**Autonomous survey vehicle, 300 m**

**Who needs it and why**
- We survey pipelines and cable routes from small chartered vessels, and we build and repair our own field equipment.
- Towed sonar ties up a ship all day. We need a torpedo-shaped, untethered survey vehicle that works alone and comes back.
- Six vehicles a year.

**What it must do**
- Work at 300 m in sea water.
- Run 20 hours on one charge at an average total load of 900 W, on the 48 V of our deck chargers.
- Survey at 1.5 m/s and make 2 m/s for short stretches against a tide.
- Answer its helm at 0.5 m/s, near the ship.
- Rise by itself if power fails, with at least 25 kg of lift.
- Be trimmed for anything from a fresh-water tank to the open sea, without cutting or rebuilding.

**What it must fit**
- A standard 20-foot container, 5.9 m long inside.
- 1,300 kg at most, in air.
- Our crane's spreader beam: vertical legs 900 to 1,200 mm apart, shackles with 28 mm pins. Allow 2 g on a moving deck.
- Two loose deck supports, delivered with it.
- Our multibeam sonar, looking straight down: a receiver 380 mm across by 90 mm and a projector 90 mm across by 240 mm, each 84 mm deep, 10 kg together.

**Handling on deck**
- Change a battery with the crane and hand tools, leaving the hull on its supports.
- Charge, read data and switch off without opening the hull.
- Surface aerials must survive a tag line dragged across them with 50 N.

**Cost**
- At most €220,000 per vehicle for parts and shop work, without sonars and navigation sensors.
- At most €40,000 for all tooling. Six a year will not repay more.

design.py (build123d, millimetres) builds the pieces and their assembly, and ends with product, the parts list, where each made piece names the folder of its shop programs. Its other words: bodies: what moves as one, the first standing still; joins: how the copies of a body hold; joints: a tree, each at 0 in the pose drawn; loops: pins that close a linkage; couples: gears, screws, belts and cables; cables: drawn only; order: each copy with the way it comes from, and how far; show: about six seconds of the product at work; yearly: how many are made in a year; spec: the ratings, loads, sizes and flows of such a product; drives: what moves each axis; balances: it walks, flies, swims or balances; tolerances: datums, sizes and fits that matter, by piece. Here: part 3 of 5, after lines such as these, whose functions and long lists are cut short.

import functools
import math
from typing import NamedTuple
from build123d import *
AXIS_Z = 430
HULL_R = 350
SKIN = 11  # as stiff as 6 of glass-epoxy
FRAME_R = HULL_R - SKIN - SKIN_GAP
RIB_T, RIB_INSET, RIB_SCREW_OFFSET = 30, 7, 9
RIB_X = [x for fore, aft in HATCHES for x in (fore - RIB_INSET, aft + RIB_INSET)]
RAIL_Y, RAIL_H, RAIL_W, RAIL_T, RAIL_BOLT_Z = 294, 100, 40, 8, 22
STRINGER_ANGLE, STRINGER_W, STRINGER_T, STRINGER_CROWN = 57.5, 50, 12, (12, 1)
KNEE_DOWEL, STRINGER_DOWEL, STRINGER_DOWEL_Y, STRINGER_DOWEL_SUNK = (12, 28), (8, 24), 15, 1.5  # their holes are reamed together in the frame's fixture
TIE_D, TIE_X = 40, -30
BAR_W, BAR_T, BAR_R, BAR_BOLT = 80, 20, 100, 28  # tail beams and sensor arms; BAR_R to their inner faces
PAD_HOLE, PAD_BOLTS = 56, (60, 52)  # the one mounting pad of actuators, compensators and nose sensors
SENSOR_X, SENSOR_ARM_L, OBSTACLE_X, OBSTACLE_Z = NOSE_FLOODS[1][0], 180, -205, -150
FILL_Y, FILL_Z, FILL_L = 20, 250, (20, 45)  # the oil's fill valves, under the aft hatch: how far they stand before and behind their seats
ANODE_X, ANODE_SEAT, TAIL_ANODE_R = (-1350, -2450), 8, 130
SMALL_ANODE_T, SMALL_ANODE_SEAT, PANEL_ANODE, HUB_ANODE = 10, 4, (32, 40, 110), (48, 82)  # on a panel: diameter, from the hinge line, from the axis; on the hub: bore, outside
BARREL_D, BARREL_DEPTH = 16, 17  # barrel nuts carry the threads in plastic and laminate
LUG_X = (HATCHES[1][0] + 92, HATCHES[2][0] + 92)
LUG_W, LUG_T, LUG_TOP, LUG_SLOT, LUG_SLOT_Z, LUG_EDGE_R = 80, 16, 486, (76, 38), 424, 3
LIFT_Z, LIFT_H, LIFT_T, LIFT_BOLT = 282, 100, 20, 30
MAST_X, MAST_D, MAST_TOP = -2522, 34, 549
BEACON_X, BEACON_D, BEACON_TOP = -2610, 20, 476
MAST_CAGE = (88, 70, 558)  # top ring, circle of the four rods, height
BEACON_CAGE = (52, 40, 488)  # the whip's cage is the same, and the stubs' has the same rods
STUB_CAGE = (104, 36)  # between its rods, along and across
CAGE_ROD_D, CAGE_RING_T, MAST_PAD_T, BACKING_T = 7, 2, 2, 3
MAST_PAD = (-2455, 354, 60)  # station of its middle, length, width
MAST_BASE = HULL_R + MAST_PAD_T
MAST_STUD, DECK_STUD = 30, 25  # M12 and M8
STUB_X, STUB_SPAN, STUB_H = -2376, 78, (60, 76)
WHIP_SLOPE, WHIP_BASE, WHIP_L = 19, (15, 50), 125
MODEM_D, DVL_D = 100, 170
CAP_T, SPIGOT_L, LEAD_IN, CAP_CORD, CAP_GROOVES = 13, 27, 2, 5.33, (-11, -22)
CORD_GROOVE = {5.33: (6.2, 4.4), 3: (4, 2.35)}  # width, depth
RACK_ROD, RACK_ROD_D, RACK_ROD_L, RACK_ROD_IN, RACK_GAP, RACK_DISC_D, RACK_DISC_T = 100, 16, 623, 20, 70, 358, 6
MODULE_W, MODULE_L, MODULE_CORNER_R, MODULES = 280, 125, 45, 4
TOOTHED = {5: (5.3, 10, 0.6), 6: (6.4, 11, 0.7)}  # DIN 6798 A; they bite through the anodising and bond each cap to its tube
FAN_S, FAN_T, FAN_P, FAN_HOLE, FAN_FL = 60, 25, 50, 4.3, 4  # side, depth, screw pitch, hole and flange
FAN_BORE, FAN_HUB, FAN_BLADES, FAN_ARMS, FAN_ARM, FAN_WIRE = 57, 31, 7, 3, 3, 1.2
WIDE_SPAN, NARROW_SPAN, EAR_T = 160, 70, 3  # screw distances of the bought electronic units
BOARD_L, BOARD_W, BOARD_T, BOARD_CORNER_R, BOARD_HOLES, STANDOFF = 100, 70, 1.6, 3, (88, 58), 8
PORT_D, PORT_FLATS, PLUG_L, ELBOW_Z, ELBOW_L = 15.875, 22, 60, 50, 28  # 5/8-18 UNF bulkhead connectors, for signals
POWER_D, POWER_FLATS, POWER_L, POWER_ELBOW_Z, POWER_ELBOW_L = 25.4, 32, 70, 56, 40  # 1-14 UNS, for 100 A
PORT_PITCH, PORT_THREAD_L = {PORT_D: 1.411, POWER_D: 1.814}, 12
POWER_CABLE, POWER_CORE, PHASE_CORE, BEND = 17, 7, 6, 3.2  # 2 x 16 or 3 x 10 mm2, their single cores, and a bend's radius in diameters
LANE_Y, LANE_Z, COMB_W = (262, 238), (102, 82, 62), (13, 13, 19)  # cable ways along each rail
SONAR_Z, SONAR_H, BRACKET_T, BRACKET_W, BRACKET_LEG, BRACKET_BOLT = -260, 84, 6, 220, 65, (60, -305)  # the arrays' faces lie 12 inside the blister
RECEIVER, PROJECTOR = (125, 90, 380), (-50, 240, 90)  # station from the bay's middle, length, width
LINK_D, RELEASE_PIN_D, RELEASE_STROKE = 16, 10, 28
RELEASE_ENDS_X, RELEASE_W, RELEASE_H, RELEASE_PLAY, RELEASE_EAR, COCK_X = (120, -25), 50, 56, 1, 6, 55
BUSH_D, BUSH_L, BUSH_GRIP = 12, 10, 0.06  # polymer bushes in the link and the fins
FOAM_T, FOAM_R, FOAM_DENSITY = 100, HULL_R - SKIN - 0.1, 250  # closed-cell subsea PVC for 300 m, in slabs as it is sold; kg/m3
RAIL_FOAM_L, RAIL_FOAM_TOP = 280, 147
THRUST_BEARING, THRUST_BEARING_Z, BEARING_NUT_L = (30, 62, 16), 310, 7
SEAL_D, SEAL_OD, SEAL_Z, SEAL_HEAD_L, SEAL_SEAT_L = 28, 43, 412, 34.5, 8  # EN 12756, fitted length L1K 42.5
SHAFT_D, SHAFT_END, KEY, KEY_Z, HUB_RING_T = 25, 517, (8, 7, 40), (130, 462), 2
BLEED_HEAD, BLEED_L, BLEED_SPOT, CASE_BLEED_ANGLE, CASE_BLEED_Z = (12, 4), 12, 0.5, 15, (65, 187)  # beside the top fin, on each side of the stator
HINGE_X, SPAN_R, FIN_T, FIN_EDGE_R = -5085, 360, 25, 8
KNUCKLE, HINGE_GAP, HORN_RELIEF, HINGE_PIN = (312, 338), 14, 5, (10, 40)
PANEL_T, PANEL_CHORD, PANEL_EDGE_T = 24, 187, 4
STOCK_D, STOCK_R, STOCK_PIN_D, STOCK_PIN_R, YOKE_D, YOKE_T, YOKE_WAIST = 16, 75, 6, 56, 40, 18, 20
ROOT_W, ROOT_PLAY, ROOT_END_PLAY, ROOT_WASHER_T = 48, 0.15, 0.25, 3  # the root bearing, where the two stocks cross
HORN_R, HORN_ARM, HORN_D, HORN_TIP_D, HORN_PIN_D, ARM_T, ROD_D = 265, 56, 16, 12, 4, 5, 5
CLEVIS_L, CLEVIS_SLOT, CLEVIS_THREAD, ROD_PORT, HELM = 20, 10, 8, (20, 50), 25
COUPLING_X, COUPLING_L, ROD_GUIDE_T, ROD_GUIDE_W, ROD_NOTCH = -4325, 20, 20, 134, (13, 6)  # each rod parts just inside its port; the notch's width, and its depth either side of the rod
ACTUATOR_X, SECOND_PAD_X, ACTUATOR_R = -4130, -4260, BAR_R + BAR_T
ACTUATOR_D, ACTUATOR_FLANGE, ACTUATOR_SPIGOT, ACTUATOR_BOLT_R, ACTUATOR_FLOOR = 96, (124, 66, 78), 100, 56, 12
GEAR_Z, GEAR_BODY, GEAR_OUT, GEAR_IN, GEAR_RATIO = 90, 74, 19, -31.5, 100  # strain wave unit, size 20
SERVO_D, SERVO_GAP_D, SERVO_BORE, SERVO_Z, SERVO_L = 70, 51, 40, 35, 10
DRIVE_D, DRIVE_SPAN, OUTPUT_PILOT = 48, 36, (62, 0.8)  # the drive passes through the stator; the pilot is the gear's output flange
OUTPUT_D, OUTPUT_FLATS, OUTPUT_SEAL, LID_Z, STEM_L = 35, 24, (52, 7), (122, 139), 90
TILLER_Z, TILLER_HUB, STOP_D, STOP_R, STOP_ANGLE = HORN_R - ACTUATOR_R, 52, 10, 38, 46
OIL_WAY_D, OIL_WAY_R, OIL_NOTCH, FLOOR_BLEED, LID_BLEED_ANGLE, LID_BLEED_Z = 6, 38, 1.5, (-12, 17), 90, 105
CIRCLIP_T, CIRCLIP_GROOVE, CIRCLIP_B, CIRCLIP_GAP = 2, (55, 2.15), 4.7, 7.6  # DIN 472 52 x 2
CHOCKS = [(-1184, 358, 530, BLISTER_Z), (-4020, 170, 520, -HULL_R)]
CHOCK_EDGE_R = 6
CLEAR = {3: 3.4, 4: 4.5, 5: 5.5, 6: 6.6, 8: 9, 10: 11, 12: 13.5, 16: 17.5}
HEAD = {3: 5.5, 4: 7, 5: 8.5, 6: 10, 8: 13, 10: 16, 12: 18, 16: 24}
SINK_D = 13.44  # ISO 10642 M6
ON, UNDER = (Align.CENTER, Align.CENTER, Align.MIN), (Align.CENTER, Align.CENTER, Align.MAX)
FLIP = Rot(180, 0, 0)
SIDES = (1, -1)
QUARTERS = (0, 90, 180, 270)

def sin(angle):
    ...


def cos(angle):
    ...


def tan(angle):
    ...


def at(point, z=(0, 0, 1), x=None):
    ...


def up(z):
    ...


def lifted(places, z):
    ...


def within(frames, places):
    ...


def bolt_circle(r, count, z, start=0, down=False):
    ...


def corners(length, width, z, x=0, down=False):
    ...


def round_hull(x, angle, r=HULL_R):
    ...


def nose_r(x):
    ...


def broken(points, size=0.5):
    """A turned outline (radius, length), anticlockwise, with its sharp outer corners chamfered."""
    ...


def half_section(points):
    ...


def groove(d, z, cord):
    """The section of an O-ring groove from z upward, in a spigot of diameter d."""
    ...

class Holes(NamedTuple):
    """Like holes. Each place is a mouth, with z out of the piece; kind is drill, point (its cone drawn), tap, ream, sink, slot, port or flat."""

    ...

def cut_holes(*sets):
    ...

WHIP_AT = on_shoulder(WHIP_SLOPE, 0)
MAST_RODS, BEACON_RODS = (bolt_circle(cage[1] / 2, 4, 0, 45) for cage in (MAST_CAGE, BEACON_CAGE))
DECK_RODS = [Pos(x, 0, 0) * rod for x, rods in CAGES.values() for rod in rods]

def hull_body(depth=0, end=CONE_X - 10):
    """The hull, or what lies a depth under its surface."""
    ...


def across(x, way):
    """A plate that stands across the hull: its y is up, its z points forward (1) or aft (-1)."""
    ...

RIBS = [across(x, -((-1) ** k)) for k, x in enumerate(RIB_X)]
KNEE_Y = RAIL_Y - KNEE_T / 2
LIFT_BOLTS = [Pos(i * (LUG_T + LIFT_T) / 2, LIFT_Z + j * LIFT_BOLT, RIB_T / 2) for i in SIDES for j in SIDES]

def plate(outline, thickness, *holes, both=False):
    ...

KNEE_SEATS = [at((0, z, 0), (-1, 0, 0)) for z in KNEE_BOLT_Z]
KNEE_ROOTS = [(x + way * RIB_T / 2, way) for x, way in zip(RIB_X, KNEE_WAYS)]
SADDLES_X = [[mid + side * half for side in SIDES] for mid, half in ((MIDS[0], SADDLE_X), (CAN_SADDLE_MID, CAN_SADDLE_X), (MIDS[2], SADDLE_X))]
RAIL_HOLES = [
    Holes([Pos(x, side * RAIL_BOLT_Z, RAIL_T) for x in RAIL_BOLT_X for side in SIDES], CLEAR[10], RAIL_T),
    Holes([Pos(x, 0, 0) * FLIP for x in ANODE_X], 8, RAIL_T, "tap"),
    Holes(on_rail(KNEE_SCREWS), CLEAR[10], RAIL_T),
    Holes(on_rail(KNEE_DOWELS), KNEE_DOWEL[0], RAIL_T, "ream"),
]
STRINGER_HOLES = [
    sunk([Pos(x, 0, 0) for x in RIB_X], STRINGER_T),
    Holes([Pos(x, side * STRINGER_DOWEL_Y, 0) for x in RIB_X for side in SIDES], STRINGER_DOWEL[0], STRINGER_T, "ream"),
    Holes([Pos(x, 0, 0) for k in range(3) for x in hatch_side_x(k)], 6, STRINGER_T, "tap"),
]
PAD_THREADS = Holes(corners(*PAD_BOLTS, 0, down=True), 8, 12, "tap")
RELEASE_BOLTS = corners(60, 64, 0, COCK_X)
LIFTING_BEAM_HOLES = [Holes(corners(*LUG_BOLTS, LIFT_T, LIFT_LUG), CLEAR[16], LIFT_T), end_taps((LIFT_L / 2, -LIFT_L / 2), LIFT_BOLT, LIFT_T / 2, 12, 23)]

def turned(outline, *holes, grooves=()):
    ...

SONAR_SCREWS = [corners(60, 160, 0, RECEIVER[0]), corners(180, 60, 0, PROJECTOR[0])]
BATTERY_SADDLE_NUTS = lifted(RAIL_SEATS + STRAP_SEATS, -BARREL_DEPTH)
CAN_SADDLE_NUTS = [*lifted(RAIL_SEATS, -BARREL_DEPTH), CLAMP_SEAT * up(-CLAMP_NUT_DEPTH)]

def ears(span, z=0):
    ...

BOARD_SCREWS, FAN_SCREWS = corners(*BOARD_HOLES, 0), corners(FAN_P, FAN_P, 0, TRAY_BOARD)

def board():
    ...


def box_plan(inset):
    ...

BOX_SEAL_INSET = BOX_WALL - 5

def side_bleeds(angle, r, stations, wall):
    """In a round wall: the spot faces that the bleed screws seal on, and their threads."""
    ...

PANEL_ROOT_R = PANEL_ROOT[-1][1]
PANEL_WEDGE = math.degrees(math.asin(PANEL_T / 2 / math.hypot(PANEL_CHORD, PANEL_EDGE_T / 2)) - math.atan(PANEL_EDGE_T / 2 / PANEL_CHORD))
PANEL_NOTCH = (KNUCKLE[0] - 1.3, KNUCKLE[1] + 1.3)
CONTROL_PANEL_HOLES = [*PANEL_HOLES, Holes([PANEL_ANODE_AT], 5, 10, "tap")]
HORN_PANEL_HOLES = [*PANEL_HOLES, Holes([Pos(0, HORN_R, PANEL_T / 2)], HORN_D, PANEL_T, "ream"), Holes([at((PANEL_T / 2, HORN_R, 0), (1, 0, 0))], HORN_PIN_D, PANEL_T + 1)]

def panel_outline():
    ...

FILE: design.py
def panel(holes):
    touch = Vector(-sin(PANEL_WEDGE), cos(PANEL_WEDGE)) * PANEL_T / 2
    with BuildPart() as blade:
        with BuildSketch(Plane.XZ):
            with BuildLine():
                ThreePointArc((touch.X, -touch.Y), (PANEL_T / 2, 0), touch)
                Polyline(touch, (-PANEL_CHORD, PANEL_EDGE_T / 2), (-PANEL_CHORD, -PANEL_EDGE_T / 2), (touch.X, -touch.Y))
            make_face()
        extrude(amount=SPAN_R, dir=(0, 1, 0))
        with BuildSketch():
            Rectangle(4 * SPAN_R, 4 * SPAN_R)
            add(panel_outline(), mode=Mode.SUBTRACT)
            with Locations((PANEL_T / 2 - 1, PANEL_ROOT_R)):
                Rectangle(4, PANEL_NOTCH[0] - PANEL_ROOT_R, align=Align.MIN, mode=Mode.SUBTRACT)
            with Locations((PANEL_T / 2 - 1, PANEL_NOTCH[1])):
                Rectangle(4, SPAN_R, align=Align.MIN, mode=Mode.SUBTRACT)
        extrude(amount=PANEL_T, both=True, mode=Mode.SUBTRACT)
        cut_holes(*holes)
    return blade.part


def make_control_panel():
    return panel(CONTROL_PANEL_HOLES)


def make_horn_panel():
    return panel(HORN_PANEL_HOLES)


STUB_R = STOCK_D / 2 - 0.025
RUDDER_STOCK = broken([(0, -STOCK_R), (STUB_R, -STOCK_R), (STUB_R, STOCK_R), (0, STOCK_R)], 1)
BARREL_END = PANEL_ROOT_R - ROOT_WASHER_T
ELEVATOR_YOKE = broken([(0, -STOCK_R), (STUB_R, -STOCK_R), (STUB_R, -BARREL_END), (YOKE_D / 2, -BARREL_END), (YOKE_D / 2, BARREL_END), (STUB_R, BARREL_END), (STUB_R, STOCK_R), (0, STOCK_R)])
STOCK_HOLES = [Holes([at((0, STOCK_D / 2, side * STOCK_PIN_R), (0, 1, 0)) for side in SIDES], STOCK_PIN_D, STOCK_D)]
YOKE_SLOT = (29, 19)


def make_rudder_stock():
    return turned(RUDDER_STOCK, *STOCK_HOLES)


def make_elevator_yoke():
    """Joins the elevators round the rudder stock, which passes through its slot."""
    with BuildPart() as yoke:
        add(turned(ELEVATOR_YOKE, *STOCK_HOLES))
        with Locations([(0, side * (YOKE_T + YOKE_D) / 2, 0) for side in SIDES]):
            Box(2 * YOKE_D, YOKE_D, YOKE_WAIST, mode=Mode.SUBTRACT)
        with BuildSketch(Plane.XZ):
            SlotOverall(*YOKE_SLOT)
        extrude(amount=YOKE_D, both=True, mode=Mode.SUBTRACT)
    return yoke.part


ROOT_SIDE = 2 * (BARREL_END - ROOT_END_PLAY)
ROOT_BORES = [Holes([up(ROOT_SIDE / 2)], YOKE_D + 2 * ROOT_PLAY, ROOT_SIDE), Holes([at((0, ROOT_SIDE / 2, 0), (0, 1, 0))], STOCK_D + 0.2, ROOT_SIDE)]


def root_outline():
    with BuildSketch() as block:
        RectangleRounded(ROOT_W, ROOT_SIDE, 6)
    return block.sketch


def make_root_bearing():
    """Yoke and stock both turn in it. It passes the lift on each pair's roots along the other pair, into that pair's hinges."""
    return plate(root_outline(), ROOT_SIDE, *ROOT_BORES, both=True)


HORN_END, HORN_FLAT, HORN_SEAT = HORN_ARM + 6, 16, 18
HORN_HALF = [(HORN_D / 2 - 0.025, HORN_SEAT), (HORN_TIP_D / 2, HORN_END - HORN_FLAT - 2), (HORN_TIP_D / 2, HORN_END), (0, HORN_END)]
HORN = broken([(r, -z) for r, z in HORN_HALF[::-1]] + HORN_HALF, 1)
HORN_HOLES = [Holes([at((0, ARM_T / 2, side * HORN_ARM), (0, 1, 0)) for side in SIDES], 5.05, ARM_T, "ream"), Holes([at((HORN_D / 2, 0, 0), (1, 0, 0))], HORN_PIN_D, HORN_D)]


def make_horn():
    with BuildPart() as horn:
        revolve(half_section(HORN), Axis.Z)
        with Locations([(0, i * (ARM_T + HORN_D) / 2, j * HORN_END) for i in SIDES for j in SIDES]):
            Box(2 * HORN_D, HORN_D, 2 * HORN_FLAT, mode=Mode.SUBTRACT)
        cut_holes(*HORN_HOLES)
    return horn.part


ROD_END = CLEVIS_L - CLEVIS_THREAD  # each pair of rods is set taut, and works by pulling
ROD_L, ROD_LINK_L, ROD_THREAD = COUPLING_X - HINGE_X - ROD_END, ACTUATOR_X - COUPLING_X - ROD_END, 18
ROD_GUIDE_X, ROD_GUIDE_H = SECOND_PAD_X + PAD_BOLTS[0] / 2, HORN_R - ACTUATOR_R
ROD_GUIDE_SEATS = [at((side * PAD_BOLTS[1] / 2, 0, 0), (0, -1, 0)) for side in SIDES]
ROD_GUIDE_HOLES = [Holes(ROD_GUIDE_SEATS, 8, 24, "tap")]


def make_pushrod():
    return turned([(0, 0), (ROD_D / 2, 0), (ROD_D / 2, ROD_L), (0, ROD_L)])


def make_tiller_link():
    return turned([(0, 0), (ROD_D / 2, 0), (ROD_D / 2, ROD_LINK_L), (0, ROD_LINK_L)])


def rod_guide_outline():
    (width, depth), arm = ROD_NOTCH, HORN_ARM * (1 + cos(HELM)) / 2
    half = [(BAR_W / 2, 0), (ROD_GUIDE_W / 2, ROD_GUIDE_H - 3 * depth), (ROD_GUIDE_W / 2, ROD_GUIDE_H + depth)]
    with BuildSketch() as guide:
        Polygon(*half, *((-x, y) for x, y in half[::-1]), align=None)
        with Locations([(side * arm, ROD_GUIDE_H - depth) for side in SIDES]):
            RectangleRounded(width, 4 * depth, 4.5, align=(Align.CENTER, Align.MIN), mode=Mode.SUBTRACT)
    return guide.sketch


def make_rod_guide():
    """Keeps a tiller's two links in line with their ports while the rods are out. At work they run clear of it."""
    return plate(rod_guide_outline(), ROD_GUIDE_T, *ROD_GUIDE_HOLES, both=True)

# Fin actuator: frameless motor, strain wave gear and output encoder in oil

FLANGE_D, FLANGE_Z0, FLANGE_Z1 = ACTUATOR_FLANGE
GEAR_SEAT_L = 28
ACTUATOR_HOUSING = broken([
    (0, 0), (ACTUATOR_D / 2, 0), (ACTUATOR_D / 2, FLANGE_Z0), (FLANGE_D / 2, FLANGE_Z0), (FLANGE_D / 2, FLANGE_Z1), (ACTUATOR_SPIGOT / 2 - 0.03, FLANGE_Z1), (ACTUATOR_SPIGOT / 2 - 0.03, GEAR_Z),
    (GEAR_BODY / 2, GEAR_Z), (GEAR_BODY / 2, GEAR_Z - GEAR_SEAT_L), (SERVO_D / 2 + 0.025, GEAR_Z - GEAR_SEAT_L), (SERVO_D / 2 + 0.025, SERVO_Z), (SERVO_D / 2 - 1.5, SERVO_Z), (SERVO_D / 2 - 1.5, ACTUATOR_FLOOR), (0, ACTUATOR_FLOOR),
], 0.4)
ACTUATOR_GROOVE = groove(ACTUATOR_SPIGOT, FLANGE_Z1 + 4, 3)
GEAR_BOLTS = bolt_circle(42, 12, 0, 15)
LID_BOLTS = bolt_circle(ACTUATOR_BOLT_R, 6, FLANGE_Z1, down=True)
ACTUATOR_PORTS = [Pos(x, 0, 0) * FLIP for x in (12, -16)]
ACTUATOR_BLEED = Pos(*FLOOR_BLEED, 0) * FLIP  # the top of the rudder's actuator
DRIVE_SCREWS = ears(DRIVE_SPAN)
ACTUATOR_HOUSING_HOLES = [
    Holes(lifted(DRIVE_SCREWS, ACTUATOR_FLOOR), 3, 7, "tap"),
    Holes(lifted(GEAR_BOLTS, GEAR_Z), 3, 9.5, "tap"),
    Holes(bolt_circle(ACTUATOR_BOLT_R, 6, FLANGE_Z1), CLEAR[4], FLANGE_Z1 - FLANGE_Z0),
    PAD_THREADS,
    Holes(ACTUATOR_PORTS[:1], PORT_D, ACTUATOR_FLOOR, "tap"),
    Holes(ACTUATOR_PORTS[1:], 8, ACTUATOR_FLOOR, "tap"),
    Holes([ACTUATOR_BLEED], 6, ACTUATOR_FLOOR, "tap"),
]
OUTPUT_SEAL_Z = LID_Z[1] - 3  # the shoulder that the oil presses the seal against; a circlip backs it on the inside
CIRCLIP_Z = OUTPUT_SEAL_Z - OUTPUT_SEAL[1]
CIRCLIP_SEAT = [(OUTPUT_SEAL[0] / 2 - 1, CIRCLIP_Z - CIRCLIP_GROOVE[1]), (CIRCLIP_GROOVE[0] / 2, CIRCLIP_Z - CIRCLIP_GROOVE[1]), (CIRCLIP_GROOVE[0] / 2, CIRCLIP_Z), (OUTPUT_SEAL[0] / 2 - 1, CIRCLIP_Z)]
LID_BLEEDS = side_bleeds(LID_BLEED_ANGLE, FLANGE_D / 2, [LID_BLEED_Z], (FLANGE_D - ACTUATOR_SPIGOT) / 2)  # the top of the elevator's actuator
ACTUATOR_LID = broken([
    (ACTUATOR_SPIGOT / 2 + 0.7, FLANGE_Z1), (FLANGE_D / 2, FLANGE_Z1), (FLANGE_D / 2, LID_Z[1] - 9), (STOP_R + 8, LID_Z[1]), (OUTPUT_D / 2 + 3, LID_Z[1]), (OUTPUT_D / 2 + 3, OUTPUT_SEAL_Z),
    (OUTPUT_SEAL[0] / 2, OUTPUT_SEAL_Z), (OUTPUT_SEAL[0] / 2, LID_Z[0] + LEAD_IN), (OUTPUT_SEAL[0] / 2 + LEAD_IN * tan(20), LID_Z[0]), (ACTUATOR_SPIGOT / 2, LID_Z[0]), (ACTUATOR_SPIGOT / 2, FLANGE_Z1 + 2),
], 0.4)
STOPS = [Rot(0, 0, 90 + side * STOP_ANGLE) * Pos(STOP_R, 0, LID_Z[1]) for side in SIDES]  # the tiller meets them at 27 degrees
ACTUATOR_LID_HOLES = [Holes(LID_BOLTS, 4, 10, "tap"), Holes(STOPS, STOP_D, 11)]
OUTPUT_Z, TILLER_SEAT = GEAR_Z + GEAR_OUT, TILLER_Z - ARM_T / 2
PILOT_R, PILOT_Z = OUTPUT_PILOT[0] / 2 + 0.01, OUTPUT_Z - OUTPUT_PILOT[1]
OUTPUT_SHAFT = broken([
    (0, OUTPUT_Z + 2), (14.5, OUTPUT_Z + 2), (14.5, OUTPUT_Z), (PILOT_R, OUTPUT_Z), (PILOT_R, PILOT_Z), (34, PILOT_Z), (34, OUTPUT_Z + 7), (OUTPUT_D / 2, OUTPUT_Z + 7),
    (OUTPUT_D / 2, TILLER_SEAT + 2.5), (OUTPUT_D / 2 - 0.7, TILLER_SEAT + 4.5), (0, TILLER_SEAT + 4.5),
], 0.3)
OUTPUT_BOLTS = bolt_circle(23, 8, 0)
OUTPUT_SHAFT_HOLES = [Holes(lifted(OUTPUT_BOLTS, OUTPUT_Z + 7), CLEAR[4], 7), Holes([up(TILLER_SEAT + 4.5)], 8, 16, "tap"), Holes([up(OUTPUT_Z + 2) * FLIP], 8, 9, "ream")]
INPUT_Z, SERVO_ROTOR_Z = GEAR_Z + GEAR_IN, (SERVO_Z - 2, SERVO_Z + SERVO_L + 2)
SERVO_HUB = broken([
    (17.5, SERVO_ROTOR_Z[0]), (SERVO_BORE / 2 - 0.02, SERVO_ROTOR_Z[0]), (SERVO_BORE / 2 - 0.02, SERVO_ROTOR_Z[1]), (22, SERVO_ROTOR_Z[1]), (22, INPUT_Z + 3.5), (17.02, INPUT_Z + 3.5), (17.02, INPUT_Z),
    (8, INPUT_Z), (8, INPUT_Z - 6), (17.5, INPUT_Z - 6),
], 0.4)
INPUT_BOLTS = bolt_circle(13.75, 6, 0, down=True)
SERVO_HUB_HOLES = [Holes(bolt_circle(13.75, 6, INPUT_Z), CLEAR[3], 6)]
TILLER_HOLES = [Holes(ears(2 * HORN_ARM, ARM_T), 5.05, ARM_T, "ream")]


def make_actuator_housing():
    """An oil way leads past the gear's body and under its flange to the chamber behind the output seal."""
    with BuildPart() as housing:
        add(turned(ACTUATOR_HOUSING, *ACTUATOR_HOUSING_HOLES, grooves=[ACTUATOR_GROOVE]))
        with Locations((0, OIL_WAY_R, GEAR_Z)):
            Cylinder(OIL_WAY_D / 2, GEAR_SEAT_L, align=UNDER, mode=Mode.SUBTRACT)
            Box(OIL_WAY_D, ACTUATOR_SPIGOT / 2, OIL_NOTCH, align=(Align.CENTER, Align.MIN, Align.MAX), mode=Mode.SUBTRACT)
    return housing.part


def make_actuator_lid():
    return turned(ACTUATOR_LID, *ACTUATOR_LID_HOLES, *LID_BLEEDS, grooves=[CIRCLIP_SEAT])


def make_output_shaft():
    with BuildPart() as shaft:
        add(turned(OUTPUT_SHAFT, *OUTPUT_SHAFT_HOLES))
        with Locations([(side * (OUTPUT_FLATS + OUTPUT_D) / 2, 0, TILLER_SEAT) for side in SIDES]):
            Box(OUTPUT_D, OUTPUT_D, ARM_T, align=ON, mode=Mode.SUBTRACT)
    return shaft.part


def make_servo_hub():
    return turned(SERVO_HUB, *SERVO_HUB_HOLES)


def tiller_seat(allowance=0):
    with BuildSketch() as seat:
        Circle(OUTPUT_D / 2 + 0.5 - allowance)
        Rectangle(OUTPUT_FLATS + 0.04 - 2 * allowance, 2 * OUTPUT_D, mode=Mode.INTERSECT)
        fillet(seat.vertices(), 2.1)
    return seat.sketch


def tiller_outline(allowance=0):
    """The arms end parallel, so that the clevises swing freely from stop to stop."""
    neck = HORN_ARM - CLEVIS_SLOT
    with BuildSketch() as tiller:
        Circle(TILLER_HUB / 2)
        Polygon((14, 0), (5.5, neck), (-5.5, neck), (-14, 0), (-5.5, -neck), (5.5, -neck), align=None)
        SlotCenterToCenter(2 * HORN_ARM, 11, rotation=90)
        fillet(tiller.vertices().filter_by(lambda v: 15 < abs(v.Y) < neck + 1), 5)
        add(tiller_seat(allowance), mode=Mode.SUBTRACT)
    return tiller.sketch


def make_tiller():
    return plate(tiller_outline(), ARM_T, *TILLER_HOLES)


# Mast cages and chocks

def cage_rod(cage):
    length = cage[2] - MAST_BASE
    return [(0, 0), (CAGE_ROD_D / 2, 0), (CAGE_ROD_D / 2, length), (0, length)], Holes([FLIP, up(length)], 4, 10, "tap")


def cage_ring_outline(cage):
    with BuildSketch() as ring:
        Circle(cage[0] / 2)
        Circle(cage[1] / 2 - 8, mode=Mode.SUBTRACT)
        with PolarLocations(cage[1] / 2, 4, 45):
            Circle(CLEAR[4] / 2, mode=Mode.SUBTRACT)
    return ring.sketch


def stub_ring_outline():
    length, width = STUB_CAGE
    with BuildSketch() as ring:
        RectangleRounded(length + 16, width + 16, 8)
        RectangleRounded(length - 16, width - 16, 6, mode=Mode.SUBTRACT)
        with Locations(corners(length, width, 0)):
            Circle(CLEAR[4] / 2, mode=Mode.SUBTRACT)
    return ring.sketch


def mast_pad_outline(stud_hole):
    """The stubs' base lies in the slot, and their nuts in that of the plate behind."""
    with BuildSketch() as pad:
        with Locations((MAST_PAD[0], 0)):
            RectangleRounded(*MAST_PAD[1:], 8)
        with Locations((MAST_X, 0), (BEACON_X, 0)):
            Circle(stud_hole / 2, mode=Mode.SUBTRACT)
        with Locations((STUB_X + STUB_SPAN / 2 - 8, 0)):
            SlotOverall(STUB_SPAN + 36, 20, mode=Mode.SUBTRACT)
        with Locations(DECK_RODS):
            Circle(CLEAR[4] / 2, mode=Mode.SUBTRACT)
    return pad.sketch


def whip_pad_outline():
    with BuildSketch() as pad:
        Circle(BEACON_CAGE[0] / 2)
        Circle(10, mode=Mode.SUBTRACT)
        with Locations(BEACON_RODS):
            Circle(CLEAR[4] / 2, mode=Mode.SUBTRACT)
    return pad.sketch


def cage_pad(outline, place):
    """Flat on top for the rods' feet, and hollowed to the skin."""
    with BuildPart() as pad:
        extrude(up(-3) * outline, 3 + MAST_PAD_T, dir=(0, 0, 1))
        add(place.inverse() * hull_body(), mode=Mode.SUBTRACT)
    return pad.part


def cage_backing(outline, place):
    """Rounded to the inside of the skin, and flat below for the screws' heads."""
    with BuildPart() as backing:
        extrude(up(-SKIN - BACKING_T) * outline, BACKING_T + 1, dir=(0, 0, 1))
        add(place.inverse() * hull_body(SKIN), mode=Mode.INTERSECT)
    return backing.part


def make_mast_cage_rod():
    return turned(*cage_rod(MAST_CAGE))


def make_beacon_cage_rod():
    return turned(*cage_rod(BEACON_CAGE))


def make_mast_cage_ring():
    return plate(cage_ring_outline(MAST_CAGE), CAGE_RING_T)


def make_beacon_cage_ring():
    return plate(cage_ring_outline(BEACON_CAGE), CAGE_RING_T)


def make_stub_cage_ring():
    return plate(stub_ring_outline(), CAGE_RING_T)


def make_mast_pad():
    return cage_pad(mast_pad_outline(CLEAR[12]), up(HULL_R))


def make_mast_backing():
    return cage_backing(mast_pad_outline(28), up(HULL_R))  # a socket reaches the nuts through it


def make_whip_pad():
    return cage_pad(whip_pad_outline(), WHIP_AT)


def make_whip_backing():
    return cage_backing(whip_pad_outline(), WHIP_AT)


def chock(k):
    _, length, width, top = CHOCKS[k]
    with BuildPart() as block:
        Box(length, width, AXIS_Z + top, align=ON)
        fillet(block.edges().filter_by(Axis.Y), CHOCK_EDGE_R)
    return block.part


def make_fore_chock():
    return chock(0)


def make_aft_chock():
    return chock(1)


# Standard parts

def hexagon(flats, z0, z1, mode=Mode.ADD):
    with Locations((0, 0, z0)):
        add(Solid.extrude(Face(Wire.make_polygon([(flats / math.sqrt(3) * cos(a), flats / math.sqrt(3) * sin(a), 0) for a in range(0, 360, 60)])), (0, 0, z1 - z0)), mode=mode)


@functools.cache
def cap_screw(d, length):
    tip, head = min(0.6, 0.12 * d), HEAD[d] / 2
    with BuildPart() as screw:
        revolve(half_section([(0, -length), (d / 2 - tip, -length), (d / 2, tip - length), (d / 2, 0), (head, 0), (head, 0.9 * d), (0.9 * head, d), (0, d)]), Axis.Z)
        hexagon({3: 2.5, 4: 3, 5: 4, 6: 5, 8: 6, 10: 8, 12: 10, 16: 14}[d], 0.45 * d, d, Mode.SUBTRACT)
    return screw.part


@functools.cache
def sunk_screw(length):
    with BuildPart() as screw:
        revolve(half_section([(0, -length), (2.4, -length), (3, 0.6 - length), (3, 3 - SINK_D / 2), (SINK_D / 2, 0), (0, 0)]), Axis.Z)
        hexagon(4, -2.6, 0, Mode.SUBTRACT)
    return screw.part


def button_screw(length):
    with BuildPart() as screw:
        revolve(half_section([(0, -length), (2, -length), (2, 0), (3.8, 0), (3.8, 0.4), (3, 1.5), (1.9, 2.2), (0, 2.2)]), Axis.Z)
        hexagon(2.5, 0.8, 2.2, Mode.SUBTRACT)
    return screw.part


@functools.cache
def nut(d, flats, height, collar=0):
    with BuildPart() as part:
        hexagon(flats, 0, height)
        if collar:
            Cylinder(0.45 * flats, collar, align=ON)
        Hole(d / 2)
    return part.part


@functools.cache
def ring(bore, outside, width):
    return turned([(bore / 2, 0), (outside / 2, 0), (outside / 2, width), (bore / 2, width)])


@functools.cache
def pin(d, length):
    return turned(broken([(0, 0), (d / 2, 0), (d / 2, length), (0, length)], 0.08 * d))


SPRING_PINS = {"Weight guide pin": (10, 100), "Stop pin": (STOP_D, 20), "Stock pin": (STOCK_PIN_D, PANEL_T), "Horn pin": (HORN_PIN_D, PANEL_T)}


@functools.cache
def spring_pin(d, length):
    """ISO 8752, as fitted."""
    with BuildPart() as part:
        revolve(half_section([(0.3 * d, 0), (0.4 * d, 0), (d / 2, 0.2 * d), (d / 2, length - 0.2 * d), (0.4 * d, length), (0.3 * d, length)]), Axis.Z)
        Box(d, 0.12 * d, length, align=(Align.MIN, Align.CENTER, Align.MIN), mode=Mode.SUBTRACT)
    return part.part


def make_hinge_screw():
    """ISO 7379."""
    r, length = HINGE_PIN[0] / 2 - 0.015, HINGE_PIN[1]
    with BuildPart() as screw:
        revolve(half_section([(0, -13), (3.3, -13), (4, -12.3), (4, -2.8), (3.1, -2.8), (3.1, 0), (r, 0), (r, length), (8, length), (8, length + 6.4), (7.4, length + 7), (0, length + 7)]), Axis.Z)
        hexagon(5, length + 2.8, length + 7, Mode.SUBTRACT)
    return screw.part


def studding(length, d=10):
    return turned(broken([(0, -length), (d / 2, -length), (d / 2, 0), (0, 0)], 0.6))


def barrel_nut(length):
    """Its thread runs along z."""
    with BuildPart() as barrel:
        Cylinder(BARREL_D / 2 - 0.03, length, rotation=(90, 0, 0))
        chamfer(barrel.edges().filter_by(GeomType.CIRCLE), 0.6)
        Hole(5)
        with Locations((0, length / 2, 0)):
            Box(1.6, 4, BARREL_D, mode=Mode.SUBTRACT)  # the driver's slot shows the thread's way
    return barrel.part


def make_face_seal_head():
    """EN 12756, on a rubber bellows with its spring."""
    return turned([(SEAL_D / 2 - 0.04, -SEAL_HEAD_L), (20.5, -SEAL_HEAD_L), (20.5, -4), (18, -4), (18, 0), (SEAL_D / 2 + 1, 0), (SEAL_D / 2 + 1, -12), (SEAL_D / 2 - 0.04, -12)])


def bearing_ring(size, outer):
    bore, outside, width = size
    split = bore + 0.32 * (outside - bore)
    r0, r1 = (split / 2 + 0.5, outside / 2) if outer else (bore / 2, split / 2)
    return turned(broken([(r0, 0), (r1, 0), (r1, width), (r0, width)], 0.5))


def o_ring_size(d, cord):
    return round(d - 2 * CORD_GROOVE[cord][1], 1)


def o_ring(d, cord):
    with BuildPart() as seal:
        Torus((o_ring_size(d, cord) + cord) / 2, cord / 2)
    return seal.part


def make_lid_seal():
    path = box_plan(BOX_SEAL_INSET).wire()
    with BuildPart() as seal:
        with BuildSketch(Plane(path @ 0, z_dir=path % 0)):
            Circle(1.5)
        sweep(path=path)
    return seal.part


def make_shaft_seal():
    bore, outside, width = OUTPUT_D / 2, OUTPUT_SEAL[0] / 2, OUTPUT_SEAL[1]
    return turned([(bore + 1, 0), (outside, 0), (outside, width), (outside - 2, width), (outside - 2, 2), (bore + 3, 2), (bore + 3, width - 1), (bore + 1, width - 1), (bore, width - 2.5), (bore + 1, 2)])


def make_key():
    with BuildPart() as key:
        with BuildSketch():
            SlotOverall(KEY[2], KEY[0])
        extrude(amount=KEY[1])
    return key.part


def make_bearing_nut():
    """DIN 981 KM6."""
    with BuildPart() as part:
        revolve(half_section([(15, 0), (19, 0), (22.5, 2), (22.5, BEARING_NUT_L), (15, BEARING_NUT_L)]), Axis.Z)
        with PolarLocations(22.5, 4):
            Box(4, 5, 16, mode=Mode.SUBTRACT)
    return part.part


def make_hinge_bush():
    return turned([(5.04, 1 - BUSH_L), ((BUSH_D + BUSH_GRIP) / 2, 1 - BUSH_L), ((BUSH_D + BUSH_GRIP) / 2, 0), (9, 0), (9, 1), (5.04, 1)])


def make_clevis():
    """DIN 71752 G5 x 10."""
    with BuildPart() as fork:
        with Locations((3.5, 0, 0)):
            Box(19, 10, 10)
        chamfer(fork.edges().filter_by(Axis.Z).group_by(Axis.X)[0], 2.5)
        with Locations(at((13, 0, 0), (1, 0, 0))):
            Cylinder(4.5, CLEVIS_L - 13, align=ON)
        Box(2 * CLEVIS_SLOT, 12, ARM_T + 0.3, mode=Mode.SUBTRACT)
        Hole(2.5)
        cut_holes(Holes([at((CLEVIS_L, 0, 0), (1, 0, 0))], ROD_D, 10))
    return fork.part


def make_clevis_pin():
    return turned([(0, -7.5), (2.5, -7.5), (2.5, -5.85), (2, -5.85), (2, -5.1), (2.5, -5.1), (2.5, 5), (4, 5), (4, 6.5), (0, 6.5)])


def make_e_clip():
    with BuildPart() as clip:
        add(ring(4, 9, 0.7))
        Box(10, 3.4, 2, align=(Align.MAX, Align.CENTER, Align.CENTER), mode=Mode.SUBTRACT)
    return clip.part


def make_circlip():
    """As sprung into its groove. It thins toward its two lugs."""
    outer = CIRCLIP_GROOVE[0] / 2
    lugs = [(side * (CIRCLIP_GAP / 2 + 2.5), 5 - outer) for side in SIDES]
    with BuildPart() as clip:
        with BuildSketch():
            Circle(outer)
            with Locations((0, -0.2 * CIRCLIP_B)):
                Circle(outer - 0.8 * CIRCLIP_B, mode=Mode.SUBTRACT)
            with Locations(lugs):
                Circle(2.8)
                Circle(1.25, mode=Mode.SUBTRACT)
            Rectangle(CIRCLIP_GAP, 2 * outer, align=(Align.CENTER, Align.MAX), mode=Mode.SUBTRACT)
        extrude(amount=CIRCLIP_T)
    return clip.part


def make_bleed_screw():
    r, height = BLEED_HEAD[0] / 2, BLEED_HEAD[1]
    with BuildPart() as screw:
        revolve(half_section([(0, -BLEED_L), (2.4, -BLEED_L), (3, 0.6 - BLEED_L), (3, 0), (r, 0), (r, height - 1), (r - 1, height), (0, height)]), Axis.Z)
        hexagon(4, 1, height, Mode.SUBTRACT)
    return screw.part


def make_eye_bolt():
    """The ring of DIN 580 M8 on a long shank."""
    with BuildPart() as eye:
        revolve(half_section([(0, -DECK_STUD), (3.3, -DECK_STUD), (4, 0.7 - DECK_STUD), (4, 0), (10, 0), (10, 2.7), (2.2, 6), (0, 6)]), Axis.Z)
        with Locations(Location((0, 0, 19.5), (90, 0, 0))):
            Torus(14.5, 3.5)
    return eye.part


def make_standoff():
    with BuildPart() as post:
        hexagon(5.5, 0, STANDOFF)
        Cylinder(1.5, 6, align=UNDER)
        cut_holes(Holes([up(STANDOFF)], 3, 6))
    return post.part


def make_anode():
    return turned([(4.5, 0), (30, 0), (26, 20), (9, 20), (9, ANODE_SEAT), (4.5, ANODE_SEAT)])


def small_anode(bore, outside, seats):
    places = lifted(seats, SMALL_ANODE_T)
    return turned([(bore / 2, 0), (outside / 2, 0), (outside / 2 - 1, SMALL_ANODE_T), (bore / 2, SMALL_ANODE_T)], Holes(places, HEAD[5] + 1, SMALL_ANODE_T - SMALL_ANODE_SEAT), Holes(places, CLEAR[5], SMALL_ANODE_T))


# Bought units

def connector(thread, flats, length, elbow_z=0, elbow_l=0):
    """A bulkhead connector with its plug on."""
    r = flats / 2
    with BuildPart() as body:
        Cylinder(thread / 2, PORT_THREAD_L, align=UNDER)
        hexagon(flats, 0, 10)
        revolve(half_section([(0, 10), (r - 2, 10), (r - 2, 16), (r, 16), (r, 34), (r - 1.5, 34), (r - 1.5, 44), (r - (1.5 if elbow_l else 4), length), (0, length)]), Axis.Z)
        if elbow_l:
            with Locations(at((0, 0, elbow_z), (1, 0, 0))):
                Cone(r - 2.5, r - 4, elbow_l, align=ON)
    return body.part


def port_plug(height, knob=0):
    with BuildPart() as plug:
        Cylinder(PORT_D / 2, PORT_THREAD_L, align=UNDER)
        hexagon(PORT_FLATS, 0, 9)
        Cylinder(10, height, align=ON)
        if knob:
            with Locations(up(height)):
                Cylinder(knob / 2, 12, align=ON)
            fillet(plug.edges().group_by(Axis.Z)[-1], 4)
    return plug.part


NIPPLE_L = 26


def make_hose_nipple():
    with BuildPart() as nipple:
        revolve(half_section([(0, -8), (4, -8), (4, NIPPLE_L), (0, NIPPLE_L)]), Axis.Z)
        hexagon(11, 0, 6)
        hexagon(11, 11, NIPPLE_L - 3)  # the union nut
        Hole(1.5)
    return nipple.part


def make_fill_valve():
    with BuildPart() as valve:
        revolve(half_section([(0, -FILL_L[1]), (2.6, -FILL_L[1]), (2.6, -RIB_T), (6, -RIB_T), (6, 0), (7, 0), (7, FILL_L[0] - 1), (6, FILL_L[0]), (0, FILL_L[0])]), Axis.Z)
        hexagon(17, 0, 7)
    return valve.part


def stator(d, gap_d, length, rim, ends, slots):
    outer, inner = d / 2 - rim, gap_d / 2 + 1.3
    with BuildPart() as part:
        revolve(half_section([
            (inner, -ends), (outer, -ends), (outer, 0), (d / 2, 0), (d / 2, length), (outer, length), (outer, length + ends), (inner, length + ends), (inner, length), (gap_d / 2, length), (gap_d / 2, 0), (inner, 0),
        ]), Axis.Z)
        with Locations((0, 0, -ends), (0, 0, length + ends)):
            with PolarLocations((outer + inner) / 2, slots):
                Box(outer - inner + 2, 1.2, 1.5 * ends, mode=Mode.SUBTRACT)  # between the coils
    return part.part


def rotor(gap_d, bore, length):
    return ring(bore, gap_d - 1.2, length + 4)


GEAR_OUTPUT_THREADS = Holes(lifted(OUTPUT_BOLTS, GEAR_OUT), 4, 6)
GEAR_INPUT_THREADS = Holes(lifted(INPUT_BOLTS, -GEAR_IN), 3, 5)


def make_gear_case():
    r = GEAR_BODY / 2
    return turned([(13.45, -25.5), (r - 0.8, -25.5), (r, -24.7), (r, 0), (47.5, 0), (47.5, 8), (r, 8), (r, 18), (31.45, 18), (31.45, 2), (13.45, 2)], Holes(lifted(GEAR_BOLTS, 8), 3.5, 8))


def make_gear_output():
    return turned([(13.45, 2.3), (31, 2.3), (31, GEAR_OUT), (13.45, GEAR_OUT)], GEAR_OUTPUT_THREADS)


def make_gear_input():
    return turned([(10.5, GEAR_IN), (16.6, GEAR_IN), (17, GEAR_IN + 0.4), (17, -25.9), (13, -25.9), (13, GEAR_OUT + 1), (10.5, GEAR_OUT + 1)], GEAR_INPUT_THREADS)


def make_servo_drive():
    """A round board with the encoder chip in the middle."""
    with BuildPart() as drive:
        Cylinder(DRIVE_D / 2, BOARD_T, align=ON)
        with Locations(up(BOARD_T)):
            Cylinder(4, 1.9, align=ON)
            with Locations([Rot(0, 0, a + b) * Pos(17, 0) for a in (0, 180) for b in (-35, 0, 35)]):
                Box(6, 5, 1.5, align=ON)
        cut_holes(Holes(lifted(DRIVE_SCREWS, BOARD_T), 3.2, BOARD_T))
    return drive.part


def radio_card():
    with BuildPart() as card:
        add(board())
        with Locations(up(BOARD_T)):
            Box(60, 44, 4, align=ON)
    return card.part


def unit(length, span, height):
    """A boxed electronic unit with two mounting ears."""
    with BuildPart() as box:
        with BuildSketch():
            RectangleRounded(min(length, 40), span + 12, 3)
        extrude(amount=EAR_T)
        with BuildSketch():
            RectangleRounded(length, span - 12, 4)
        extrude(amount=height)
        chamfer(box.faces().sort_by(Axis.Z)[-1].edges(), 1.5)
        cut_holes(Holes(ears(span, EAR_T), CLEAR[5], EAR_T))
    return box.part


def make_fan_frame():
    with BuildPart() as frame:
        with BuildSketch(Plane.XY, Plane.XY.offset(FAN_T - FAN_FL)):
            RectangleRounded(FAN_S, FAN_S, (FAN_S - FAN_P) * 0.42)
        extrude(amount=FAN_FL)
        with Locations((0, 0, FAN_T / 2)):
            Cylinder(FAN_S / 2 - 0.2, FAN_T)
            Cylinder(FAN_BORE / 2, FAN_T, mode=Mode.SUBTRACT)
        with Locations((0, 0, FAN_ARM / 2)):
            Cylinder(FAN_HUB / 2, FAN_ARM)  # motor's base, with the circuit board inside
        reach = (FAN_BORE + 1 - FAN_HUB) / 2 + 1
        for k in range(FAN_ARMS):
            with Locations(Location((0, 0, 0), (0, 0, 360 / FAN_ARMS * k - 90)) * Location((FAN_HUB / 2 - 1 + reach / 2, 0, FAN_ARM / 2))):
                Box(reach, 2 * FAN_WIRE + 1.4, FAN_ARM)
        with Locations(*[(x, y, FAN_T / 2) for x in (-FAN_P / 2, FAN_P / 2) for y in (-FAN_P / 2, FAN_P / 2)]):
            Cylinder(FAN_HOLE / 2, FAN_T, mode=Mode.SUBTRACT)
        with Locations((0, -FAN_HUB / 2 + 1 - FAN_S / 2, FAN_WIRE / 2)):
            Box(2 * FAN_WIRE + 0.1, FAN_S, FAN_WIRE + 0.1, mode=Mode.SUBTRACT)  # the leads' channel, out through the flange
    return frame.part


def make_fan_rotor():
    low, high = FAN_ARM + 0.4, FAN_T - 0.5
    tall, tip = high - low - 0.8, FAN_BORE / 2 - 0.012 * FAN_S - 0.1
    with BuildPart() as blade:
        for r, lean in ((FAN_HUB / 2 - 0.6, 48), (tip + 2, 28)):
            c, s = math.cos(math.radians(lean)), math.sin(math.radians(lean))
            half = tall / s / 2 * 0.94
            with BuildSketch(Plane((r, 0, (low + high) / 2), (0, c, s), (1, 0, 0))):
                with BuildLine():
                    ThreePointArc((-half, 0), (0, half * 0.14 + 0.5 + FAN_S / 150), (half, 0))
                    ThreePointArc((half, 0), (0, half * 0.14), (-half, 0))
                make_face()
        loft()
        with Locations((0, 0, (low + high) / 2)):
            Cylinder(tip, high - low, mode=Mode.INTERSECT)
    with BuildPart() as rotor:
        with Locations((0, 0, (low + high) / 2)):
            Cylinder(FAN_HUB / 2, high - low)
        fillet(rotor.edges().group_by(Axis.Z)[-1], FAN_HUB * 0.04)
        for k in range(FAN_BLADES):
            add(blade.part.rotate(Axis.Z, 360 / FAN_BLADES * k))
    return rotor.part


def make_fan_leads():
    start, end = -FAN_HUB / 2 + 0.9, -FAN_S / 2 - 12  # the first 12 mm of about 300
    with BuildPart() as leads:
        with Locations(*[Location((x, (start + end) / 2, FAN_WIRE / 2), (90, 0, 0)) for x in (-FAN_WIRE / 2, FAN_WIRE / 2)]):
            Cylinder(FAN_WIRE / 2 - 0.02, start - end)
    return leads.part


def make_cell_module():
    with BuildPart() as module:
        with BuildSketch():
            RectangleRounded(MODULE_W, MODULE_W, MODULE_CORNER_R)
        extrude(amount=MODULE_L)
        chamfer(module.faces().filter_by(Plane.XY).edges(), 3)
        cut_holes(Holes(corners(2 * RACK_ROD, 2 * RACK_ROD, MODULE_L), CLEAR[RACK_ROD_D], MODULE_L))
    return module.part


PAD_LEAD = -45  # a pad-mounted unit's plug ends here, beyond its beam


def on_pad(outline):
    return turned([(0, PAD_LEAD), (7, PAD_LEAD), (11, -30), (11, 0), *outline], Holes(PAD_THREADS.places, 8, 12))


def make_acoustic_modem():
    top, r = round(nose_r(SENSOR_X)) + 1 - ACTUATOR_R, MODEM_D / 2
    return on_pad([(r, 0), (r, top - 3), (0.75 * r, top - 1), (0.4 * r, top), (0, top)])


def make_doppler_log():
    top, r = HULL_R - ACTUATOR_R - 2, DVL_D / 2
    with BuildPart() as log:
        add(on_pad([(60, 0), (60, top - 90), (r, top - 70), (r, top - 30), (20, top), (0, top)]))
        with Locations([Rot(0, 0, 45 + a) * Pos(52, 0, top - 15) * Rot(0, 25, 0) for a in QUARTERS]):  # four beams
            Cylinder(29, 6)
    return log.part


HOSE_BARBS = [Pos(side * 10, 0, PAD_LEAD) * FLIP for side in SIDES]
FILL_BARB, LEVEL_LEAD = Pos(0, -10, PAD_LEAD) * FLIP, at((0, -60, 30), (0, -1, 0))  # both lie uppermost


def make_compensator():
    with BuildPart() as part:
        add(turned([(0, -30), (18, -30), (18, 0), (48, 0), (48, 62), (53, 62), (53, 76), (46, 76), (42, 124), (14, 132), (5, 132), (5, 146), (0, 146)], Holes(PAD_THREADS.places, 8, 12)))
        with Locations(*HOSE_BARBS, FILL_BARB):
            Cylinder(2.6, 15, align=UNDER)
        with Locations(LEVEL_LEAD):
            Cylinder(5, 15, align=UNDER)
    return part.part


def sonar_threads(k):
    return Holes(within([Pos(-(RECEIVER, PROJECTOR)[k][0], 0, 0)], SONAR_SCREWS[k]), 6, 12)


SONAR_PLUGS = [at((0, -165, 0)), at((0, -PROJECTOR[2] / 2, -28), (0, -1, 0))]


def sonar_head(k):
    _, length, width = (RECEIVER, PROJECTOR)[k]
    with BuildPart() as head:
        with BuildSketch():
            RectangleRounded(length, width, 10)
        extrude(amount=-SONAR_H)
        with Locations(SONAR_PLUGS[k]):
            Cone(11, 7, 35, align=ON)
        cut_holes(sonar_threads(k))
    return head.part


def make_obstacle_sonar():
    """With its pole clamp."""
    with BuildPart() as sonar:
        with BuildSketch():
            with Locations((0, OBSTACLE_Z)):
                RectangleRounded(130, 64, 12)
            Circle(TIE_D / 2 + 10)
            Rectangle(36, -OBSTACLE_Z, align=(Align.CENTER, Align.MAX))
            Circle(TIE_D / 2, mode=Mode.SUBTRACT)
            Rectangle(2, TIE_D, align=(Align.CENTER, Align.MIN), mode=Mode.SUBTRACT)
        extrude(amount=70)
    return sonar.part


RELEASE_PIN_AT = at((-18, 0, RELEASE_H / 2), (1, 0, 0))


def make_release_body():
    """It hangs by its flange. A key in the socket underneath cocks its spring, and its magnet then holds the pin."""
    (fore, aft), flange = RELEASE_ENDS_X, RELEASE_H - RELEASE_EAR
    with BuildPart() as body:
        with Locations(((fore + aft) / 2, 0, 0)):
            Box(fore - aft, RELEASE_W, RELEASE_H, align=ON)
        with Locations((COCK_X, 0, flange)):
            Box(80, BAR_W - 2, RELEASE_EAR, align=ON)
        cut_holes(Holes(lifted(RELEASE_BOLTS, RELEASE_H), CLEAR[6], RELEASE_EAR), Holes([up(RELEASE_H)], LINK_D + 2, RELEASE_H))
        with Locations(RELEASE_PIN_AT):
            Cylinder(RELEASE_PIN_D / 2 + 0.05, 60 + RELEASE_STROKE, align=ON, mode=Mode.SUBTRACT)
        with Locations((COCK_X, 0, 0)):
            hexagon(10, 0, 10, Mode.SUBTRACT)
    return body.part


def mast(d, top):
    r, height = d / 2, top - MAST_BASE
    with BuildPart() as body:
        revolve(half_section([(0, -MAST_STUD), (6, -MAST_STUD), (6, 0), (r, 0), (r, height), (0, height)]), Axis.Z)
        fillet(body.edges().sort_by(Axis.Z)[-1], 0.8 * r)
    return body.part


def make_stub_aerials():
    """Two aerials on one potted base."""
    with BuildPart() as stubs:
        with BuildSketch():
            SlotCenterPoint((STUB_SPAN / 2 - 8, 0), (STUB_SPAN, 0), 16)
        extrude(amount=MAST_PAD_T)
        for x, height, d, lean in zip((0, STUB_SPAN), STUB_H, (8, 5), (0, -6)):
            with Locations((x, 0, 0)):
                Cylinder(4, DECK_STUD, align=UNDER)
            with Locations(Pos(x, 0, 1) * Rot(0, lean, 0)):
                Cylinder(d / 2, height - 2, align=ON)
                with Locations((0, 0, height - 8)):
                    Cylinder(d / 2 + 1.2, 8, align=ON)
    return stubs.part


def make_whip_base():
    r, height = WHIP_BASE[0] / 2, WHIP_BASE[1]
    return turned([(0, -DECK_STUD), (4, -DECK_STUD), (4, 0), (r, 0), (r, height - 2), (r - 2, height), (0, height)])


def make_whip():
    return turned([(0, WHIP_BASE[1]), (3.5, WHIP_BASE[1]), (2.8, WHIP_L - 6), (4, WHIP_L - 6), (4, WHIP_L), (0, WHIP_L)])


def make_leak_probe():
    with BuildPart() as probe:
        Box(30, 8, 4, align=ON)
    return probe.part


# Putting it together. Each group places its copies and lists the steps that bring them in.

WHERE, JOINS, CABLES = {}, [], []
RAISE = Vector(0, 0, AXIS_Z)
X, Y, Z = Vector(1, 0, 0), Vector(0, 1, 0), Vector(0, 0, 1)


def listed(vector):
    return [round(c, 4) + 0.0 for c in vector]


def point(place, *offset):
    return (place * Pos(*offset)).position


def heading(place, way=Z):
    return point(place, way) - place.position


def copies(name, places):
    first = len(WHERE.setdefault(name, []))
    WHERE[name] += places
    return [f"{name}-{first + k + 1}" for k in range(len(places))]


def placed(name, shape):
    return [up(AXIS_Z) * place * shape for place in WHERE[name]]


def start(name, place):
    return [{"put": copies(name, [place])}]


def fit(name, places, travel, way=Z):
    """Copies that come in straight, each from `way` in its own frame."""
    places = places if isinstance(places, list) else [places]
    by_way = {}
    for copy, place in zip(copies(name, places), places):
        by_way.setdefault(tuple(listed(heading(place, way))), []).append(copy)
    return [{"put": put, "from": list(way), "travel": travel} for way, put in by_way.items()]


def fit_unit(names, place, travel, way=Z):
    """The parts of one bought unit, which come in together."""
    return [{"put": [copies(name, [place])[0] for name in names], "from": listed(heading(place, way)), "travel": travel}]


def screws(d, length, places):
    return fit(f"Screw M{d}x{length}", places, length + 3)


def washered(places):
    """Screws that bear on a plastic saddle."""
    return fit("Washer M10", places, 10) + screws(10, 60, lifted(places, 2))


def routed(steps, *moves):
    """The same copies, with their whole way in: straight moves from their place outward."""
    return [{"put": step["put"], "path": [listed(move) for move in moves]} for step in steps]


def one_by_one(steps):
    return [{**step, "put": [copy]} for step in steps for copy in step["put"]]


def group(name, steps, way, travel):
    return [{"group": name, "steps": steps}, {"put": [f"@{name}"], "from": listed(way), "travel": travel}]


def members(steps):
    return [copy for step in steps for copy in (members(step["steps"]) if "group" in step else step["put"]) if copy[0] != "@"]


def last(name):
    return f"{name}-{len(WHERE[name])}"


def joined(steps, other, how):
    JOINS.extend([copy, other, how] for copy in members(steps))
    return steps


def o_rings(name, frame, grooves):
    return [{"put": copies(name, [frame * up((g[0][1] + g[2][1]) / 2) for g in grooves]), "in_place": "opened"}]


def cable(d, *way, finish="black rubber"):
    """Straight from corner to corner, with bends of a little over three diameters."""
    way = [Vector(p) + RAISE for p in way]
    runs = [(b - a).normalized() for a, b in zip(way, way[1:])]
    through = [(way[0], runs[0])]
    for corner, come, go in zip(way[1:], runs, runs[1:]):
        reach = BEND * d * tan(come.get_angle(go) / 2)
        through += [(corner - come * reach, come), (corner + go * reach, go)]
    CABLES.append({"d": d, "finish": finish, "through": [["hull", listed(p), listed(run)] for p, run in through + [(way[-1], runs[-1])]]})


def lead(frame, d, *way):
    cable(d, *(point(frame, *p) for p in way), finish="grey plastic")


def power_pair(frame, apart, *way, d=POWER_CORE):
    """Plus and minus, side by side."""
    for side, colour in zip(SIDES, ("red", "black")):
        cable(d, *(point(frame, Vector(p) + apart * side * (d / 2 + 0.1)) for p in way), finish=f"{colour} plastic")


def phases(frame, *way):
    for k in (-1, 0, 1):
        cable(PHASE_CORE, *(point(frame, Vector(p) + X * k * (PHASE_CORE + 0.1)) for p in way), finish="blue plastic")


def lane(side, column, row):
    """A place in a cable way, at station 0."""
    return Vector(0, side * LANE_Y[column], LANE_Z[row])


def elbow(port, target, power=False):
    """An elbow plug in a port, swivelled toward a point: its step, and where its cable leaves."""
    aim = point(port.inverse(), target)
    place = port * Rot(0, 0, math.degrees(math.atan2(aim.Y, aim.X)))
    name, length, height = ("Power elbow", POWER_ELBOW_L, POWER_ELBOW_Z) if power else ("Elbow connector", ELBOW_L, ELBOW_Z)
    return fit(name, place, 15), point(place, length, 0, height)


def anode(seats):
    return fit("Anode", seats, 30) + screws(8, 16, lifted(seats, ANODE_SEAT))


def small_anode_steps(name, place, seats):
    return fit(name, place, 15) + screws(5, 12, within([place], lifted(seats, SMALL_ANODE_SEAT)))

def bonded(d, seats):
    """A housing's cap screws, on toothed washers."""
    return fit(f"Toothed washer M{d}", seats, 10) + screws(d, 25, lifted(seats, TOOTHED[d][2]))


def bleeds(frame, seats):
    return fit("Bleed screw", within([frame], seats), BLEED_L + 2)


def barrels(name, frame, nuts):
    return fit(name, within([frame], nuts), 45, Y)


def mount(name, place, span, screw_length=8):
    return fit(name, place, 60) + screws(5, screw_length, within([place], ears(span, EAR_T)))


def mount_boards(names, place, seats=BOARD_SCREWS):
    """One above the other."""
    steps = []
    for name in names:
        steps += fit("Board standoff", within([place], seats), 10) + fit(name, place * up(STANDOFF), 90)
        place *= up(STANDOFF + BOARD_T)
    return steps + screws(3, 6, within([place], seats))


def frame_steps():
    rails = [at((0, side * RAIL_Y, 0), (0, side, 0)) for side in SIDES]
    sides = [start("Rail", rail) + anode(within([rail], RAIL_HOLES[1].places)) for rail in rails]
    steps = sides[0]
    for k, (rib, (root, way)) in enumerate(zip(RIBS, KNEE_ROOTS)):
        knees = [at((root, side * KNEE_Y, 0), (0, -way, 0), (way, 0, 0)) for side in SIDES]
        web = start("End rib" if k in (0, 5) else "Lifting rib", rib) + fit("Knee", knees, 20, X) + screws(10, 50, within(knees, lifted(KNEE_SEATS, RIB_T)))
        steps += group(f"rib {k + 1}", web, -Y, 700)
    for k, saddle in enumerate(across(x, way) for xs in SADDLES_X for x, way in zip(xs, SIDES)):
        name, nuts = (("Fore saddle", BATTERY_SADDLE_NUTS), ("Electronics saddle", CAN_SADDLE_NUTS), ("Aft saddle", BATTERY_SADDLE_NUTS))[k // 2]
        steps += group(f"saddle {k + 1}", start(name, saddle) + barrels("Saddle nut", saddle, nuts), -Y, 700)
    bolts = RAIL_HOLES[0].places
    steps += group("near rail", sides[1], -Y, 100) + screws(10, 30, within(rails, bolts[:2 * len(RIBS)])) + screws(10, 35, within(rails, bolts[2 * len(RIBS):]))
    steps += screws(10, 25, within(rails, RAIL_HOLES[2].places))
    for n, rail in enumerate(rails, 1):
        steps += joined(fit("Knee dowel", within([rail], lifted(RAIL_HOLES[3].places, -KNEE_DOWEL[1])), KNEE_DOWEL[1] + 3), f"Rail-{n}", "press")
    for k in (1, 2):
        fore, aft = RIBS[2 * k - 1], RIBS[2 * k]
        holder = f"Lifting rib-{2 * k - 1}"
        for i in range(3):
            steps += joined(fit("Band foam", fore * up(-RIB_T / 2 - (i + 1) * FOAM_T), 700, -Y), holder, "glue")
            holder = last("Band foam")
        beams = [at(((RIB_X[2 * k - 1] + RIB_X[2 * k]) / 2, side * LUG_T / 2, LIFT_Z), (0, side, 0)) for side in SIDES]
        bolts = within(beams[1:], LIFTING_BEAM_HOLES[0].places)
        lug = start("Lifting lug", at((LUG_X[k - 1], 0, LIFT_Z), (0, -1, 0))) + fit("Lifting beam", beams, 30) + screws(16, 80, bolts)
        lug += fit("Lock nut M16", [bolt * up(-LUG_T - 2 * LIFT_T) * FLIP for bolt in bolts], 30)
        steps += group(f"lug {k}", lug, Z, 150) + screws(12, 50, within([fore, aft], LIFT_BOLTS))
    stringers = [round_hull(0, side * STRINGER_ANGLE, FRAME_R) for side in SIDES]
    for n, stringer in enumerate(stringers, 1):
        dowels = within([stringer], lifted(STRINGER_HOLES[1].places, -STRINGER_DOWEL_SUNK - STRINGER_DOWEL[1]))
        steps += fit("Stringer", stringer, 60) + fit("Stringer screw", within([stringer], STRINGER_HOLES[0].places), 30) + joined(fit("Stringer dowel", dowels, 30), f"Stringer-{n}", "press")
    return steps


def window_steps():
    """The window ahead of the aft battery's plugs stays open, so that they can be drawn."""
    quarters = [Rot(0, 180 * i, 0) * Rot(180 * j, 0, 0) for j in (0, 1) for i in (0, 1)]
    filled = {1: quarters, 2: quarters, 3: quarters, 4: quarters[1:]}
    steps = [step for k, windows in filled.items() for step in joined(routed(fit("Window foam", within([RIBS[k]], windows), 0), heading(RIBS[k]) * 40), f"Lifting rib-{k}", "glue")]
    return steps + joined(routed(fit("Window foam", within([RIBS[5]], quarters[2:]), 0), X * 40), "End rib-2", "glue")


def rail_foam_steps():
    """From the first lug aft, between the ribs."""
    spans = [((fore + aft) / 2, int((fore - aft - RIB_T) / RAIL_FOAM_L)) for fore, aft in zip(RIB_X[1:], RIB_X[2:])]
    stations = [middle + (i - (count - 1) / 2) * (RAIL_FOAM_L + 1) for middle, count in spans for i in range(count)]
    return [step for n, side in enumerate(SIDES, 1) for step in joined(fit("Rail foam", [across(x, side) for x in stations], 60, X), f"Rail-{n}", "glue")]
